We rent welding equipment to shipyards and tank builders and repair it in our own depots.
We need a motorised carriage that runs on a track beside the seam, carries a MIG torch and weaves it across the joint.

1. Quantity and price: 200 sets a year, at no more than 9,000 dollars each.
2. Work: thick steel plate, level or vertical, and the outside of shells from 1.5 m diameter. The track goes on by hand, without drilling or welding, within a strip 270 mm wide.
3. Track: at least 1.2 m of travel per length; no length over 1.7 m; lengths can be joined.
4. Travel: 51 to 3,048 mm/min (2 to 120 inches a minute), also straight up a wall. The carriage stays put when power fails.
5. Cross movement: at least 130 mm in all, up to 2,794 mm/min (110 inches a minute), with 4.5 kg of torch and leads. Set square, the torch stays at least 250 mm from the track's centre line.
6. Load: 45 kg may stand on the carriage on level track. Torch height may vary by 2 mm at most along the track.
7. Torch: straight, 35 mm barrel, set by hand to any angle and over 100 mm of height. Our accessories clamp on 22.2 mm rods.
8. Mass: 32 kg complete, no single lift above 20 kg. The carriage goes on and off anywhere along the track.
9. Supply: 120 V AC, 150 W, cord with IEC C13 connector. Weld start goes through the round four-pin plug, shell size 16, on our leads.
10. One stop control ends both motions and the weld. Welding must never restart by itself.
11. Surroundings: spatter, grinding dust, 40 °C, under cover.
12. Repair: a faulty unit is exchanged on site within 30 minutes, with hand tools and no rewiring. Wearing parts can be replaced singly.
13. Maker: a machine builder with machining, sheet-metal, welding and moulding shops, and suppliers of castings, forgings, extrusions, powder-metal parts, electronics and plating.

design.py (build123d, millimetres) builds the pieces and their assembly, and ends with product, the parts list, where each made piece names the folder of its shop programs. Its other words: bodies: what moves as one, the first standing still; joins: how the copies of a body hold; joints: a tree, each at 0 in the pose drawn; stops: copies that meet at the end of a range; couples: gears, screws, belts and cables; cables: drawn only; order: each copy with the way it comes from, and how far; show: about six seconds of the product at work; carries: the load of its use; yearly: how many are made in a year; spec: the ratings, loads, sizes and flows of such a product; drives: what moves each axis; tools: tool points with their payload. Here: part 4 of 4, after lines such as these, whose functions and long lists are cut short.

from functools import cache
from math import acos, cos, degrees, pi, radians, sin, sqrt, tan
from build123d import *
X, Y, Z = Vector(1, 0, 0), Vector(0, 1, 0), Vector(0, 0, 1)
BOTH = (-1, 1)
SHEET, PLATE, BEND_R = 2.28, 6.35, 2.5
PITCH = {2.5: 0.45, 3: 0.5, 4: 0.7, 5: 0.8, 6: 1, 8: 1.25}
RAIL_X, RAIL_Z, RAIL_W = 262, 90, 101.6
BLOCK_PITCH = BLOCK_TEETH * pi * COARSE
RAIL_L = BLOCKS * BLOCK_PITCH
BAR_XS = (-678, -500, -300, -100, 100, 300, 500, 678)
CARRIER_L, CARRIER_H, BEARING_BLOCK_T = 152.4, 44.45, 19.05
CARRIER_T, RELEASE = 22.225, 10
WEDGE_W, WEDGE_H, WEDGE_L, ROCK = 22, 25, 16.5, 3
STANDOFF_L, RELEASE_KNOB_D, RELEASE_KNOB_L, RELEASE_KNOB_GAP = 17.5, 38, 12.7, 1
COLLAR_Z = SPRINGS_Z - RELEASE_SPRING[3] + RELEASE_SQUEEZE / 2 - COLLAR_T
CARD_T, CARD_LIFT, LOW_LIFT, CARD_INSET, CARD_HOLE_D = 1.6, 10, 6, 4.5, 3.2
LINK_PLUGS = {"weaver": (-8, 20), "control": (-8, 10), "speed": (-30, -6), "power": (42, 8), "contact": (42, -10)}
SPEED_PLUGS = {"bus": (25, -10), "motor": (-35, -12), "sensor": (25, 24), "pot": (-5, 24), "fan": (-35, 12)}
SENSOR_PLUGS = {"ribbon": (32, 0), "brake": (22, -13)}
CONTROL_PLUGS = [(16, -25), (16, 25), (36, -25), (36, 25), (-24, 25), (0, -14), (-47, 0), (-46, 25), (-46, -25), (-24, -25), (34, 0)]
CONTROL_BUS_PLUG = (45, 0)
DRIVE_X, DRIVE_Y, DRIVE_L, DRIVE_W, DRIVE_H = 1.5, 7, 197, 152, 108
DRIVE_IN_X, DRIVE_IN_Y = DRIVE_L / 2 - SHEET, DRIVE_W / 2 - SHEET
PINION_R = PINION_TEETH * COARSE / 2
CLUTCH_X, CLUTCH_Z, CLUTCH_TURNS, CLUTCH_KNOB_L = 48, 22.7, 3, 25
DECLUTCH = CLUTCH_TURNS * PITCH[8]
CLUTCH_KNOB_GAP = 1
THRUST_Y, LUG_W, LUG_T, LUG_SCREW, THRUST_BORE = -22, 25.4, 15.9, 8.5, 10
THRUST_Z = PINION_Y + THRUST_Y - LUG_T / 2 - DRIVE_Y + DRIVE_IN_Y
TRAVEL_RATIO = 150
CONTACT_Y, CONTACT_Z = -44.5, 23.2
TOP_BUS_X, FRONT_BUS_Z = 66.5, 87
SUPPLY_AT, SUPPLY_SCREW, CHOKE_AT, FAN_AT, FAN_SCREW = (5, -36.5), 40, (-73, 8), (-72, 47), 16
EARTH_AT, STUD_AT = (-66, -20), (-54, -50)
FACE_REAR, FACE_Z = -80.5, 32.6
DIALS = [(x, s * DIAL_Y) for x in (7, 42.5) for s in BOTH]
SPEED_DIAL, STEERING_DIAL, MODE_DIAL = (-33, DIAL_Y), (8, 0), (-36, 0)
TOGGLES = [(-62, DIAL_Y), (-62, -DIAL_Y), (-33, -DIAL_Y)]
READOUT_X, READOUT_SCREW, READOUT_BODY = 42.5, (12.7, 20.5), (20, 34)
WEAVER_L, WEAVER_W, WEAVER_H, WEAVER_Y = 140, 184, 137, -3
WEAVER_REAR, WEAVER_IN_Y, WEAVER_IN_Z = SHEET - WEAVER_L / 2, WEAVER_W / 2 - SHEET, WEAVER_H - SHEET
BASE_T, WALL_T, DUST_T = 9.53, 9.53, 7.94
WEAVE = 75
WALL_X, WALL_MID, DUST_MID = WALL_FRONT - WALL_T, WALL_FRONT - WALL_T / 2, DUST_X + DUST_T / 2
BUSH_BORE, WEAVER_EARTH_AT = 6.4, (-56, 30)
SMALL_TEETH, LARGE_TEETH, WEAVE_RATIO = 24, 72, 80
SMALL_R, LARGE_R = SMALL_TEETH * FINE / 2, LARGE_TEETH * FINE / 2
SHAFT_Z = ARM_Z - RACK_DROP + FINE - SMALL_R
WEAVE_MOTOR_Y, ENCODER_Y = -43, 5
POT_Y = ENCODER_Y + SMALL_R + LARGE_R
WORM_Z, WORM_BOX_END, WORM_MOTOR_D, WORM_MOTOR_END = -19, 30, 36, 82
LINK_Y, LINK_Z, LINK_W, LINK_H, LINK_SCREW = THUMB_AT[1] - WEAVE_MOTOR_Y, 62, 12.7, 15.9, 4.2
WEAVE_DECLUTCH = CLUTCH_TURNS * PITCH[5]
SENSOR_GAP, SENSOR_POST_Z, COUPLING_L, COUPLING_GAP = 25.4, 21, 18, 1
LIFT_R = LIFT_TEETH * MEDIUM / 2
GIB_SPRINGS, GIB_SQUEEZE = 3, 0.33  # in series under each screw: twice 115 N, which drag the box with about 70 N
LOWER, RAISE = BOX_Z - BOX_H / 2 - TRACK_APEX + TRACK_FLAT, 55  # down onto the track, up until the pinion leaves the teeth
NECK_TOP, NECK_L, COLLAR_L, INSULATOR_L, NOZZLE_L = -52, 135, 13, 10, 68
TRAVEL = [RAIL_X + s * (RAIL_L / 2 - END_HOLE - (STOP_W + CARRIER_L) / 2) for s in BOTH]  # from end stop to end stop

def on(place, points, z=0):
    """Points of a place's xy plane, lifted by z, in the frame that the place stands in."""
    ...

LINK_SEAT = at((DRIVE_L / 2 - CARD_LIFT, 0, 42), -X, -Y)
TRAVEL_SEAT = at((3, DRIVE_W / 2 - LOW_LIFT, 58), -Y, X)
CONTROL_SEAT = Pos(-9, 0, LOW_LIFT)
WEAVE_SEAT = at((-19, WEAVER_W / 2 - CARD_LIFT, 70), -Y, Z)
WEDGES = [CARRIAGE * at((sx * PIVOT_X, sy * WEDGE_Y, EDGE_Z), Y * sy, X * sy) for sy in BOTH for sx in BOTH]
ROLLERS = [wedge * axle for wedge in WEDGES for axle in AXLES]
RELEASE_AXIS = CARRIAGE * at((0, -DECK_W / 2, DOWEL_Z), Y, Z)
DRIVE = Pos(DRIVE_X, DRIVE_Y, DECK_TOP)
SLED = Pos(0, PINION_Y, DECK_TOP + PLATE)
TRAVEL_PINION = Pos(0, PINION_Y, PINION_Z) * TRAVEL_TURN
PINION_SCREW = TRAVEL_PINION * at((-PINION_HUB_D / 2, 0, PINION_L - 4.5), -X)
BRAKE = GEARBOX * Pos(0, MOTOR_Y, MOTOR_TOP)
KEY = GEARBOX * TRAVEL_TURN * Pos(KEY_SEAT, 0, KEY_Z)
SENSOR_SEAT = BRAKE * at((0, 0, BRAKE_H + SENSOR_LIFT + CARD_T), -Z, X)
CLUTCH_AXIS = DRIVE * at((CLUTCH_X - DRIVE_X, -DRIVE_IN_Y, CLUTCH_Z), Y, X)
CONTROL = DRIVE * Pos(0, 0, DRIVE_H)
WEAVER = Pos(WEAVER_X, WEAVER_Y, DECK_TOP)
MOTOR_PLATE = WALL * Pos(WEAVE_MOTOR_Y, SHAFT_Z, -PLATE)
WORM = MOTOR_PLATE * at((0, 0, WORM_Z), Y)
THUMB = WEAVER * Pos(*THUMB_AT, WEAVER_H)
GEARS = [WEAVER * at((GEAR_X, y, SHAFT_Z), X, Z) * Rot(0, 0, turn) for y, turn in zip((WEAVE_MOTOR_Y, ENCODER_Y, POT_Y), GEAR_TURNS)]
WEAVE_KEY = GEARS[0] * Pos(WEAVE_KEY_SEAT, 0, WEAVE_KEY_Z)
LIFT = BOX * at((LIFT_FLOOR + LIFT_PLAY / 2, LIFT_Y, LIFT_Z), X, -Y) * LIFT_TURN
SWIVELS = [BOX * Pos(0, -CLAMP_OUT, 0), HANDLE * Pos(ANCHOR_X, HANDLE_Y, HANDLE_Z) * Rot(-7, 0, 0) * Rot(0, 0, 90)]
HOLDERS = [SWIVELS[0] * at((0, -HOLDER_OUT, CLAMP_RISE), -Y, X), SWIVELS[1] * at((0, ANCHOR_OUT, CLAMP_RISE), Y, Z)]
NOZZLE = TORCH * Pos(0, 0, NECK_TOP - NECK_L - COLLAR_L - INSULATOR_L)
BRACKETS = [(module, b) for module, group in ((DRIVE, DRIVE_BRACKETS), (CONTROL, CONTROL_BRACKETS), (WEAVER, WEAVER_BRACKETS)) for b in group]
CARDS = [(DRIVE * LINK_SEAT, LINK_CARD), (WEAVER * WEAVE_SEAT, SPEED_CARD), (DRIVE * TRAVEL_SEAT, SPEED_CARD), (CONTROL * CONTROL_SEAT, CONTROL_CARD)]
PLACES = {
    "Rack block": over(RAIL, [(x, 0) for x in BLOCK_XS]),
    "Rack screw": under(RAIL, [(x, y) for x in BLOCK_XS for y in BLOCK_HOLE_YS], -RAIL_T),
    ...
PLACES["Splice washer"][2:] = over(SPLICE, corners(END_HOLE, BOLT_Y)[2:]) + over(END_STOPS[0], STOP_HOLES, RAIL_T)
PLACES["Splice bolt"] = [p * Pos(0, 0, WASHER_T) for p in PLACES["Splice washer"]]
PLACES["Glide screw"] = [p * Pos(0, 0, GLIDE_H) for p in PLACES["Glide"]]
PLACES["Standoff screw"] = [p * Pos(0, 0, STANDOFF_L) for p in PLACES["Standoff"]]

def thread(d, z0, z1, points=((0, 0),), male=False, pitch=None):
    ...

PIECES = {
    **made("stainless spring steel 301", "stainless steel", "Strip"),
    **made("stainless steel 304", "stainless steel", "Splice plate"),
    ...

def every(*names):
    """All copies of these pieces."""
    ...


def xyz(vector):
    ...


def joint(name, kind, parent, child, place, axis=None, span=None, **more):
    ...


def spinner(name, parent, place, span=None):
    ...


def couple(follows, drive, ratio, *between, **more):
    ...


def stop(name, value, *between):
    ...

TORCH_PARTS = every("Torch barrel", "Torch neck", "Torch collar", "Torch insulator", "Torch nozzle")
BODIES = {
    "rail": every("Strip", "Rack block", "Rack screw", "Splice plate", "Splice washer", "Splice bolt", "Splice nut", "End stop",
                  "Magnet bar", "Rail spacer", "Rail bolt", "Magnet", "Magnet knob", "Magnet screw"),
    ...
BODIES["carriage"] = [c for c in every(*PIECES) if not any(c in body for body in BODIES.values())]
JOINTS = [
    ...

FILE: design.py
    joint("drive clutch", "slide", "carriage", "sled", SLED, -Y, (0, DECLUTCH)),
    joint("weave clutch", "slide", "carriage", "motor plate", MOTOR_PLATE, -Z, (0, WEAVE_DECLUTCH)),
    spinner("release knob", "adjustable block", RELEASE_AXIS, (-360 * RELEASE / PITCH[8], 0)),
    spinner("clutch knob", "sled", CLUTCH_AXIS, (-360 * CLUTCH_TURNS, 0)),
    spinner("thumb screw", "carriage", THUMB, (0, 360 * CLUTCH_TURNS)),
    spinner("height knob", "rack box", LIFT),
    spinner("travel pinion", "sled", TRAVEL_PINION),
    spinner("travel rotor", "sled", BRAKE),
    joint("weave pinion", "hinge", "motor plate", "weave pinion", GEARS[0], holds_by=["Weave gearmotor-1", "Weave shaft-1"]),
    spinner("weave rotor", "motor plate", WORM),
    spinner("encoder pinion", "carriage", GEARS[1]),
    spinner("pot gear", "carriage", GEARS[2]),
    *(spinner(f"wheel block {k + 1}", "carriage" if k > 1 else "adjustable block", p, (-ROCK, ROCK)) for k, p in enumerate(WEDGES)),
    *(spinner(f"roller {k + 1}", f"wheel block {k // 2 + 1}", p) for k, p in enumerate(ROLLERS)),
    *(spinner(f"v wheel {k + 1}", "carriage", p) for k, p in enumerate(PLACES["V wheel"])),
]
# The pinion rolls over all the rack blocks in turn; its couple names the one that it stands in
MESHING_BLOCK = f"Rack block-{round((RAIL_L / 2 - RAIL_X) / BLOCK_PITCH + 0.5)}"
COUPLES = [
    couple("travel pinion", "travel", degrees(1 / PINION_R), "Travel pinion-1", MESHING_BLOCK),
    couple("travel rotor", "travel pinion", TRAVEL_RATIO, "Travel armature-1", "Travel shaft-1", unit=True),
    couple("weave pinion", "weave", -degrees(1 / SMALL_R), "Weave pinion-1", "Arm rack-1"),
    couple("weave rotor", "weave pinion", WEAVE_RATIO, "Weave armature-1", "Weave shaft-1", unit=True),
    couple("encoder pinion", "weave", -degrees(1 / SMALL_R), "Encoder pinion-1", "Arm rack-1"),
    couple("pot gear", "encoder pinion", -SMALL_TEETH / LARGE_TEETH, "Pot gear-1", "Encoder pinion-1"),
    couple("height knob", "height", degrees(1 / LIFT_R), "Height pinion-1", "Height rack-1"),
    couple("release", "release knob", -PITCH[8] / 360, "Bearing block-1", "Release screw-1"),
    couple("drive clutch", "clutch knob", -PITCH[8] / 360, "Clutch nut-1", "Clutch screw-1"),
    couple("weave clutch", "thumb screw", PITCH[5] / 360, "Clutch link-1", "Thumb screw-1"),
    # The V wheels are idlers that roll on the tracks; the rail rollers are left to idle freely
    *(couple(f"v wheel {k}", "weave", None, f"V wheel-{k}", f"Track-{(k + 1) // 2}", friction=True) for k in range(1, 5)),
]
STOPS = [
    *(stop("travel", value, f"End stop-{k + 1}", "Fixed block-1") for k, value in enumerate(TRAVEL)),
    stop("weave", -WEAVE, "Arm stop-1", "Weaver far panel-1"),
    stop("weave", WEAVE, "Post-1", "Weaver near panel-1"),
    stop("height", -LOWER, "Rack box-1", "Track-2"),
    stop("release", RELEASE, "Adjustable block-1", "Bearing block-1"),
    *(stop("drive clutch", value, "Sled-1", "Glide-1") for value in (0, DECLUTCH)),
    *(stop("weave clutch", value, "Motor plate-1", "Glide-5") for value in (0, WEAVE_DECLUTCH)),
]

# Threads between made pieces
PIECES["Release screw"]["threads"] = thread(8, -RELEASE_KNOB_GAP, COLLAR_Z - 2.5, male=True)
PIECES["Clutch screw"]["threads"] = thread(8, -SHEET - CLUTCH_KNOB_GAP, THRUST_Z - 5.1, male=True)
PIECES["Clutch link"]["threads"] = thread(5, LINK_H / 2, -LINK_H / 2)
for nut, ys, z in (("Bearing block", (0, BEARING_BLOCK_T), 0), ("Clutch nut", (-LUG_T / 2, LUG_T / 2), CLUTCH_Z - PLATE)):
    PIECES[nut]["threads"] = [{"male": False, "d": 8, "pitch": PITCH[8], "from": [0, ys[0], z], "to": [0, ys[1], z]}]


def pressed(copies, hosts):
    return [[a, b, "press"] for a, b in zip(copies, hosts)]


STANDOFF_HOSTS = [host for host in ("Hood-1", "Weaver far panel-1", "Drive far panel-1", "Control chassis-1") for _ in range(4)]
# Roller, wheel, glide, gib, motor, track, handle and set screws go in with thread-locker, which has no join here
JOINS = [
    *pressed(every("Magnet knob"), every("Magnet")),
    *pressed(every("Dowel"), 2 * ["Bearing block-1"]),
    *pressed(every("Journal bush"), 2 * ["Adjustable block-1"] + 2 * ["Fixed block-1"]),
    *pressed(every("Module dowel"), 2 * ["Drive base-1"] + 2 * ["Weaver base-1"]),
    # Clinch parts: the sheet flows into a groove under their heads, which aren't drawn
    *pressed(every("Card standoff", "Short standoff"), STANDOFF_HOSTS),
    *pressed(every("Entry nut", "Control nut", "Earth stud"), 7 * ["Hood-1"]),
    ["Encoder ring-1", "Travel armature-1", "glue"],
    *([pad, "Drive far panel-1", "glue"] for pad in every("Thermal pad", "Vent filter")),
    ["Fan filter-1", "Heat sink-1", "glue"],
    *pressed(every("Flange bearing"), 2 * ["Mounting plate-1"]),
    *pressed(every("Pinion cap", "Stem"), 2 * ["Rack box-1"] + every("Holder plate")),
    ["Readout lens-1", "Readout-1", "glue"],
    ["Mains cord-1", "Power entry-1", "press"],  # it is plugged in, and held by its contacts' springs
    # The couplings' slits and clamp screws aren't drawn
    *([f"Coupling-{k}", shaft, "clamp"] for k, spindle in ((1, "Encoder spindle-1"), (2, "Feedback spindle-1")) for shaft in (spindle, f"Sensor shaft-{k}")),
]


# ---------------------------------------------------------------- order of assembly


def put(copies, way=None, travel=30):
    copies = [copies] if isinstance(copies, str) else copies
    return [{"put": copies} | ({"from": xyz(way), "travel": travel} if way else {})]


def fit(name, first=1, last=None, travel=20, side=1):
    """Copies that go in along their own z axis, one step for each direction."""
    ways = {}
    for k in range(first, (last or len(PLACES[name])) + 1):
        ways.setdefault(tuple(xyz(PLACES[name][k - 1].z_axis.direction * side)), []).append(f"{name}-{k}")
    return [step for way, copies in ways.items() for step in put(copies, way, travel)]


def group(name, way, travel, *steps):
    """Built aside, then put in as one."""
    return [{"group": name, "steps": sum(steps, [])}, *put(f"@{name}", way, travel)]


def wheel_block_steps(k):
    rollers = [put([f"Roller race-{n}", f"Roller-{n}"], ROLLERS[n - 1].z_axis.direction) for n in (2 * k - 1, 2 * k)]
    outward = WEDGES[k - 1].z_axis.direction
    steps = group(f"wheel block {k}", -outward, 40, put(f"Wheel block-{k}"), fit("Roller shim", 2 * k - 1, 2 * k), *rollers,
                  fit("Axle washer", 2 * k - 1, 2 * k), fit("Roller bolt", 2 * k - 1, 2 * k))
    return put(f"Journal bush-{k}", -outward) + steps + put(f"Journal clip-{k}", Z, 40)


def magnet_bar_steps(k):
    pair = (2 * k - 1, 2 * k)
    steps = group(f"magnet bar {k}", -Z, 30, put(f"Magnet bar-{k}"), fit("Magnet", *pair, 40, -1), fit("Magnet screw", 4 * k - 3, 4 * k),
                  fit("Magnet knob", *pair), fit("Rail spacer", *pair))
    return steps + fit("Rail bolt", *pair, 50)


def v_wheel_steps(k, leg_copy):
    return group(f"v wheel {k}", X, 20, put(leg_copy), put([f"V wheel-{k}", f"Wheel race-{k}"], -X), put(f"Wheel spacer-{k}", -X)) + fit("Wheel bolt", k, k, 35)


def card_steps(k, name):
    standoffs = fit("Short standoff" if k > 1 else "Card standoff", 4 * (k % 2) + 1, 4 * (k % 2) + 4, side=-1)
    return standoffs + put(f"{name}-1", CARDS[k][0].z_axis.direction, 12) + fit("Card screw", 4 * k + 1, 4 * k + 4, 10)


def bracket_steps(first, last):
    brackets = [put(f"Bracket-{k}", BRACKETS[k - 1][1][1], 15) for k in range(first, last + 1)]
    return sum(brackets, []) + fit("Bracket screw", first, last)


def swivel_steps(k, way, travel):
    up = SWIVELS[k - 1].z_axis.direction
    return group(f"swivel {k}", way, travel, put(f"Swivel clamp-{2 * k - 1}"), fit("Clamp bolt", k, k, 90), put(f"Clamp washer-{k}", up, 60),
                 put(f"Swivel clamp-{2 * k}", up, 60), put(f"Knob bearing-{k}", up), put(f"Cross knob-{k}", up))


def holder_steps(k, *held):
    out = HOLDERS[k - 1].z_axis.direction
    return group(f"holder {k}", out, 70, put(f"Holder plate-{k}"), fit("Stem", k + 1, k + 1), fit("Stem screw", k, k), fit("Holder stud", 2 * k - 1, 2 * k, 75),
                 *held, put(f"Strap-{k}", out, 60), fit("Wing nut", 2 * k - 1, 2 * k, 60))


RAIL_STEPS = [
    put("Strip-1"), fit("Rack block"), fit("Rack screw"),
    put("Splice plate-1", -Z), put("End stop-2", -Z), fit("Splice washer", 1, 4), fit("Splice bolt", 1, 4, 30), fit("Splice nut", 1, 4),
    *(magnet_bar_steps(k + 1) for k in range(len(BAR_XS))),
]
CARRIAGE_STEPS = [
    put("Deck-1"),
    group("far side", -Z, 30, put("Fixed block-1"), wheel_block_steps(3), wheel_block_steps(4)),
    group("near side", -Z, 30, put("Bearing block-1"), fit("Dowel", travel=55),
          group("slider", Y, 50, put("Adjustable block-1"), wheel_block_steps(1), wheel_block_steps(2), put("Release spring-2", -Y), put("Release spring-1", -Y),
                put("Release screw-1", -Y), put("Release clip-1", Z, 40)),
          put("Release knob-1", -Y), put("Release knob screw-1", Z)),
    fit("Deck screw"), fit("Standoff"), fit("Standoff screw", travel=35),
    put("Handle arm-1", Z), fit("Handle bolt", travel=25), put("Handle-1", X), put("Handle screw-1", -X, 35),
]
DRIVE_STEPS = [
    put("Drive base-1"), fit("Module dowel", 1, 2),
    group("sled", Z, 50, put("Sled-1"), put(every("Travel gearmotor", "Travel shaft", "Travel armature"), Z, 50), put("Thrust block-1", Z), fit("Sled screw"),
          put("Pinion key-1", KEY.x_axis.direction), put("Travel pinion-1", -Z), put("Pinion screw-1", PINION_SCREW.z_axis.direction), put(every("Brake", "Brake disc"), Z), put("Encoder ring-1", Z),
          fit("Card spacer"), put("Sensor card-1", Z), fit("Brake screw", travel=30), put("Clutch screw-1", -Y), put("Clutch clip-1", Z), put("Clutch nut-1", -Y, 40)),
    fit("Lug screw"), fit("Glide", 1, 4), fit("Glide screw", 1, 4), put("Choke-1", Z), put("Choke screw-1", -Z), put("Earth lug-1", Z), put("Earth screw-1", Z),
    group("hood", Z, 120, put("Hood-1"), fit("Entry nut"), fit("Control nut"), put("Earth stud-1", Z), put("Earth lug-3", -Z), put("Earth nut-1", -Z),
          bracket_steps(1, 10), card_steps(0, "Interconnect card"), fit("Bus socket", travel=8, side=-1), fit("Bus screw", 1, 4),
          put("Supply-1", -Z), fit("Supply screw"), put("Contact socket-1", X), fit("Contact screw"), fit("Contact nut"), put("Power entry-1", -X, 50), fit("Entry screw")),
    fit("Hood screw"),
    group("finned side", Y, 50, put("Drive far panel-1"), put("Vent filter-1", -Y), fit("Thermal pad"), card_steps(2, "Travel card"), put("Fan-1", -Y), fit("Fan screw"), fit("Fan nut")),
    put("Drive near panel-1", -Y), fit("Panel screw", 1, 7),
    group("finned wall", Y, 30, put("Heat sink-1"), put("Fan filter-1", -Y)), fit("Sink screw", travel=35),
    put("Clutch knob-1", -Y), put("Clutch knob screw-1", X),
]
WEAVER_STEPS = [
    put("Mounting plate-1"), fit("Flange bearing"),
    group("weave motor", -X, 60, put("Motor plate-1"), put(every("Weave gearmotor", "Weave shaft", "Weave armature"), -X, 60), put("Clutch link-1", -X), fit("Motor screw"),
          put("Weave key-1", WEAVE_KEY.x_axis.direction)),
    fit("Glide", 5, 8), fit("Glide screw", 5, 8), fit("Sensor shaft", travel=40), fit("Coupling", side=-1), fit("Sensor spacer"),
    group("sensors", -X, 30, put("Sensor bracket-1"), put(every("Encoder", "Encoder spindle"), -X), put(every("Feedback pot", "Feedback spindle"), -X), fit("Sensor nut")),
    fit("Sensor screw", travel=40), *(v_wheel_steps(k + 1, copy) for k, copy in enumerate(every("Fixed leg", "Adjustable leg"))),
    group("cross arm", -Y, 300, put("Cross arm-1"), put(every("Track"), -X), fit("Track screw"), put("Arm rack-1", X), fit("Arm rack screw")),
    put(every("Weave pinion", "Encoder pinion"), X), put("Pot gear-1", X), fit("Gear screw", travel=10),
    group("weaver base", -Z, 30, put("Weaver base-1"), fit("Module dowel", 3, 4)), fit("Foot screw", 1, 3, 25), put("Earth lug-2", Z), put("Earth screw-2", Z),
    group("cover", Z, 140, put("Weaver cover-1"), bracket_steps(17, 20), fit("Bus plug", 2, 2, side=-1), fit("Bus screw", 7, 8),
          put("Thumb screw-1", Z, 50), put("Thumb sleeve-1", -Z, 50), put("Thumb washer-1", -Z, 50), put("Thumb nut-1", -Z, 50), put("Choke-2", -Z), fit("Cover screw", 1, 1)),
    fit("Cover screw", 2, 3), fit("Base screw"), put("Dust plate-1", X), fit("Foot screw", 4, 6, 25),
    group("card side", Y, 130, put("Weaver far panel-1"), card_steps(1, "Weave card")),
    put("Weaver near panel-1", -Y, 130), fit("Side screw"), fit("Track end screw"), put("Arm stop-1", X), put("Post-1", X), fit("Post screw", travel=30),
]
CONTROL_STEPS = [
    put("Control chassis-1"), bracket_steps(11, 16), card_steps(3, "Control card"), fit("Bus plug", 1, 1, side=-1), fit("Bus screw", 5, 6),
    put("Control rear plate-1", -X), put("Control front plate-1", X),
    group("face", Z, 60, put("Control face-1"), put(every("Dial potentiometer", "Steering potentiometer", "Mode switch", "Toggle switch"), -Z),
          fit("Dial nut"), fit("Toggle boot"), put(every("Readout", "Readout lens"), Z), fit("Readout screw"), fit("Readout nut"),
          put(every("Dial knob", "Steering knob", "Mode knob"), Z), put(every("Speed knob", "Speed knob cap"), Z), fit("Knob screw", travel=14)),
    fit("Panel screw", 8, 13),
]
MOUNT_STEPS = [
    put("Angle clamp-1"), put("Height rack-1", Z, 40), put("Retaining screw-1", -Y), put("Swivel lever-1", -Y, 40), put("Post knob-1", -Z),
    group("rack box", Z, 100, put("Rack box-1"), put("Stem-1", -Y),
          group("gib", Z, 70, put("Gib-1"), *(put(every("Gib spring")[k::GIB_SPRINGS], -X) for k in range(GIB_SPRINGS))),
          fit("Gib screw"), put("Lock lever-1", -X, 40)),
    put("Height pinion-1", X, 100), put("Pinion cap-1", X), put("Height knob-1", -X), put("Height knob screw-1", Z),
]
# The deck is held on edge in a fixture until the modules are bolted on, so that a straight driver reaches both its faces
ORDER = sum([
    *CARRIAGE_STEPS,
    group("rail", X, 750, *RAIL_STEPS),
    put("End stop-1", -Z), fit("Splice washer", 5, 6), fit("Splice bolt", 5, 6, 30), fit("Splice nut", 5, 6),
    group("drive", Z, 130, *DRIVE_STEPS), fit("Module bolt", 1, 4, 14),
    group("control", Z, 30, *CONTROL_STEPS), fit("Control screw"),
    group("weaver", X, 60, *WEAVER_STEPS), fit("Module bolt", 5, 8, 14),
    group("mount", -Y, 40, *MOUNT_STEPS),
    swivel_steps(1, -Y, 60), holder_steps(1, put(TORCH_PARTS, -Y, 60)),
    swivel_steps(2, X, 190), holder_steps(2),
    put("Contact plug-1", -X, 15), put("Mains cord-1", -X),
], [])


# ---------------------------------------------------------------- cables


def lead(module, d, colours, across, *points, last="carriage", first="carriage"):
    """One core for each colour, side by side along across, through points of a module; first and last are the bodies at its ends."""
    bodies, colours = [first] * (len(points) - 1) + [last], colours.split()
    shifts = [across * (1.2 * d * (k - (len(colours) - 1) / 2)) for k in range(len(colours))]
    return [{"d": d, "finish": f"{colour} plastic", "through": [[b, xyz((module * Pos(shift + p)).position)] for b, p in zip(bodies, points)]}
            for colour, shift in zip(colours, shifts)]


def ribbon(module, across, *points, **ends):
    """A flat cable, as a strand each for its supply, return and signal ways"""
    return lead(module, 1, "red grey grey", across, *points, **ends)


def plug(seat, spot, rise=12):
    """From a card's pads straight up out of the plug."""
    return [*on(seat, [spot], CARD_T), *on(seat, [spot], CARD_T + rise)]


def panel_lead(dial, spot):
    pad, above = plug(CONTROL_SEAT, spot, 8)
    body = Vector(*dial, FACE_Z - 8)
    way = Vector(pad.X - body.X, pad.Y - body.Y).normalized()
    radius = {STEERING_DIAL: 11, MODE_DIAL: 9.5, (READOUT_X, 0): 10}.get(dial, 6.5 if dial in TOGGLES else 8.5)
    colours = "white yellow blue black" if dial == MODE_DIAL else "red black" if dial in TOGGLES[1:] else "red white black"
    return lead(CONTROL, 1, colours, Z.cross(way), pad, above, body + way * radius)


LINK = {name: plug(LINK_SEAT, spot) for name, spot in LINK_PLUGS.items()}
SPEED = {name: plug(TRAVEL_SEAT, spot) for name, spot in SPEED_PLUGS.items()}
WEAVE_CARD = {name: plug(WEAVE_SEAT, spot) for name, spot in SPEED_PLUGS.items()}
SENSOR = {name: plug(DRIVE.inverse() * SENSOR_SEAT, spot, 9) for name, spot in SENSOR_PLUGS.items()}
STUD_TAG = (STUD_AT[0], STUD_AT[1] + 5, DRIVE_H - SHEET - 1.2)
SENSOR_BACK = WALL_X - SENSOR_GAP - SHEET - 15
MOTOR_TAGS = [Vector(WALL_X - PLATE + WORM_Z + s * 4.5, WEAVE_MOTOR_Y + 17.4, SHAFT_Z + WORM_MOTOR_END - 8) for s in BOTH]
# Each lead to a speed card has a loop, so that it is plugged in with the card's panel held 80 mm off
CABLES = sum([
    lead(DRIVE, 2, "black", Y, (-56.5, -30, 58), (-40, -38, 60), (-32, -44, 74.7)),  # live
    lead(DRIVE, 2, "white", Y, (-56.5, -22, 58), (-40, -28, 60), (-32, -34, 74.7)),  # neutral
    lead(DRIVE, 2, "green", Y, (-56.5, -26, 76), (-51, -29, 86), (-53, -38, 98), STUD_TAG),  # earth, from the inlet
    lead(DRIVE, 2, "green", Y, STUD_TAG, (-52, -43, 96), (-50, -45, 88), (-46, -50, 82)),  # on to the supply
    lead(DRIVE, 2, "green", Y, STUD_TAG, (-60, -43, 90), (-62, -42, 52), (-66, -32, 25), (EARTH_AT[0], EARTH_AT[1] - 5, PLATE + 1)),  # and to the base
    lead(WEAVER, 2, "green", Y, (WEAVER_REAR + 11, 26, FRONT_BUS_Z), (-53, 24, 74), (-58, 22, 40), (WEAVER_EARTH_AT[0], WEAVER_EARTH_AT[1] - 5, BASE_T + 1)),
    lead(DRIVE, 2, "red black blue", Y, (45, -42, 74.7), (52, -41, 56), *LINK["power"][::-1]),  # DC harness
    lead(DRIVE, 1.3, "black white red blue", Z, *LINK["contact"], (50, -55, 44), (-40, -56, 40), (-70, -47, 25), (12 - DRIVE_IN_X, CONTACT_Y, CONTACT_Z)),
    ribbon(DRIVE, Y, *LINK["weaver"], (72, 4, 78), (DRIVE_IN_X - 11, 0, FRONT_BUS_Z)),  # 50-way
    ribbon(DRIVE, Y, *LINK["control"], (65, 4, 68), (TOP_BUS_X, 0, DRIVE_H - SHEET - 11)),  # 50-way
    ribbon(DRIVE, Z, *LINK["speed"], (64, 16, 36), (54, -12, 40), (40, -10, 44), (38, 30, 48), *SPEED["bus"][::-1]),  # 18-way
    ribbon(DRIVE, X, *SPEED["sensor"], (42, 48, 78), (52, 26, 66), (50, -2, 58), (36, -4, 66), (31, 12, 78), *SENSOR["ribbon"][::-1], last="sled"),  # 10-way
    lead(DRIVE, 1.2, "red black", Y, *SENSOR["brake"], (15, 21, 85), first="sled", last="sled"),
    lead(DRIVE, 1.6, "red", Z, *SPEED["motor"], (-38, 36, 52), (-40, -12, 60), (-51, -14, 50), (-52, 12, 46), (-64, 18, 38), (-69, 15, PLATE + 20)),
    lead(DRIVE, 1.6, "red", Z, (-69, 1, PLATE + 20), (-62, 2, 38), (-42, 6, 44), (-22.3, 10, 56), last="sled"),
    lead(DRIVE, 1.6, "black", Z, *(p + 3 * Z for p in SPEED["motor"]), (-32, 38, 62), (-32, -4, 72), (-45, -2, 72), (-44, 18, 62), (-22.3, 16, 56), last="sled"),
    lead(DRIVE, 1.2, "red black", Z, *SPEED["fan"], (-42, 53, 66), (-46, 62, 58), (FAN_AT[0] + 20, DRIVE_IN_Y - 8, 56)),
    ribbon(CONTROL, Y, *plug(CONTROL_SEAT, CONTROL_BUS_PLUG, 5), (52, 0, 17), (63, 0, 19), (TOP_BUS_X, 0, SHEET + 11)),
    *map(panel_lead, [*DIALS, SPEED_DIAL, STEERING_DIAL, MODE_DIAL, *TOGGLES, (READOUT_X, 0)], CONTROL_PLUGS),
    ribbon(WEAVER, Z, *WEAVE_CARD["bus"], (-16, 50, 104), (-26, 10, 118), (-38, -26, 114), (-49, -24, 96), (-47, 2, 87), (WEAVER_REAR + 11, DRIVE_Y - WEAVER_Y, FRONT_BUS_Z)),
    lead(WEAVER, 1.6, "red", X, *WEAVE_CARD["motor"], (-22, 62, 22), (-44, 44, 18), (-48, 0, 20), (-44, -44, 30), (-38, -60, 70), (-34, -56, WEAVER_IN_Z - 20)),
    lead(WEAVER, 1.6, "red", X, (-46, -62, WEAVER_IN_Z - 20), (-48, -58, 102), (-38, -40, 96), (-26, -18, 100), (-14, -14, 112), MOTOR_TAGS[0], last="motor plate"),
    lead(WEAVER, 1.6, "black", X, *(p - 3 * X for p in WEAVE_CARD["motor"]), (-25, 62, 28), (-41, 44, 24), (-42, 0, 26), (-33, -16, 52), (-20, -14, 80), (-4, -13, 106),
         MOTOR_TAGS[1], last="motor plate"),
    lead(WEAVER, 1, "red white yellow black", Z, *WEAVE_CARD["sensor"], (-42, 44, 78), (-46, 0, 66), (-54, -26, 56), (-46, -24, 42), (-40, 0, 42), (SENSOR_BACK, ENCODER_Y, SHAFT_Z)),
    lead(WEAVER, 1, "red white black", Z, *WEAVE_CARD["pot"], (-38, 48, 62), (-34, 18, 58), (-46, 14, 46), (-42, 38, 42), (SENSOR_BACK, POT_Y, SHAFT_Z)),
], [])

SHOW = [
    {"move": {"height": -50}, "seconds": 0.8},
    *({"move": {"travel": 25 * k, "weave": 25 * (-1) ** k}, "seconds": 0.4, "steady": True} for k in range(1, 9)),
    {"move": {"height": 0, "weave": -70, "holder.turn": 20}, "seconds": 0.8},
    {"move": {"travel": 760, "weave": 50}, "seconds": 1.4},
    {"move": {"travel": 0, "weave": 0, "holder.turn": 0}, "seconds": 1.4},
]

product = {
    "name": "Rail-mounted welding weaver carriage",
    "yearly": 200,
    "pieces": PIECES,
    "bodies": BODIES,
    "joins": JOINS,
    "joints": JOINTS,
    "stops": STOPS,
    "couples": COUPLES,
    # On a wall, with its payload, the travel lifts 200 N and the weave 85 N. The motors' watts are what they draw.
    # Unpowered, the brake holds the travel, and the weave's worm locks itself.
    "drives": [
        {"joint": "travel", "by": ["Travel gearmotor-1", "Travel armature-1"], "rated": 265, "peak": 450, "speed": 50.8, "brake": True},
        {"joint": "weave", "by": ["Weave gearmotor-1", "Weave armature-1"], "rated": 120, "peak": 240, "speed": 46.6},
    ],
    "tools": [{"on": "Torch nozzle-1", "at": xyz((NOZZLE * Pos(0, 0, -NOZZLE_L)).position), "payload_kg": 4.5}],
    # 120 V AC, 1.5 A: cord, entry module (switch, filter, two 5 A fuses), supply.
    # Earth: a stud of its own in the hood, wired on to supply and base; the side panels by their bare bracket seats; the weaver by the bus shell.
    # +-15 V, 5 A: supply, DC harness, interconnect card; on by the 18-way cable and both 50-way ribbons. The bridges work across its 30 V.
    # 5 V, under 0.1 A: a regulator on each speed card and on the control card.
    # Travel motor, 1.3 A and 2.1 A peak: bridge on the travel card, through the drive's choke.
    # Brake, 24 V and 0.17 A through 30 ohm, and Hall encoder: switch and inputs on the travel card, 10-way ribbon, sensor card.
    # Fan, 24 V through 150 ohm: travel card. That card's bridge and regulator give their heat to the finned wall through vias and two pads.
    # Weave motor, 1 A and 1.9 A peak: bridge on the weave card, through the potted inductor. Encoder and feedback pot: a lead each to that card.
    # Dials, switches and readout: a lead each to the control card. Weld contact: relay on the interconnect card, harness, 4-pin socket.
    # Stop switch: opens the RUN line. Gates then hold both bridges' inputs and the brake's switch low, and the weld relay, whose switch RUN feeds, drops.
    # After a stop or at power-up the control card arms that relay only once the weld switch has been off.
    # While a speed card's controller is in reset, pull-downs keep its gates shut: the motor stands and the brake stays on.
    # The plugs on the cards' headers aren't drawn, and the leads run to the pads
    "cables": CABLES,
    "order": ORDER,
    "show": SHOW,
    "carries": [{"on": ["Deck-1"], "newtons": 441}],
    "spec": {"grams": 27600, "volts": 120, "watts": 150},
}
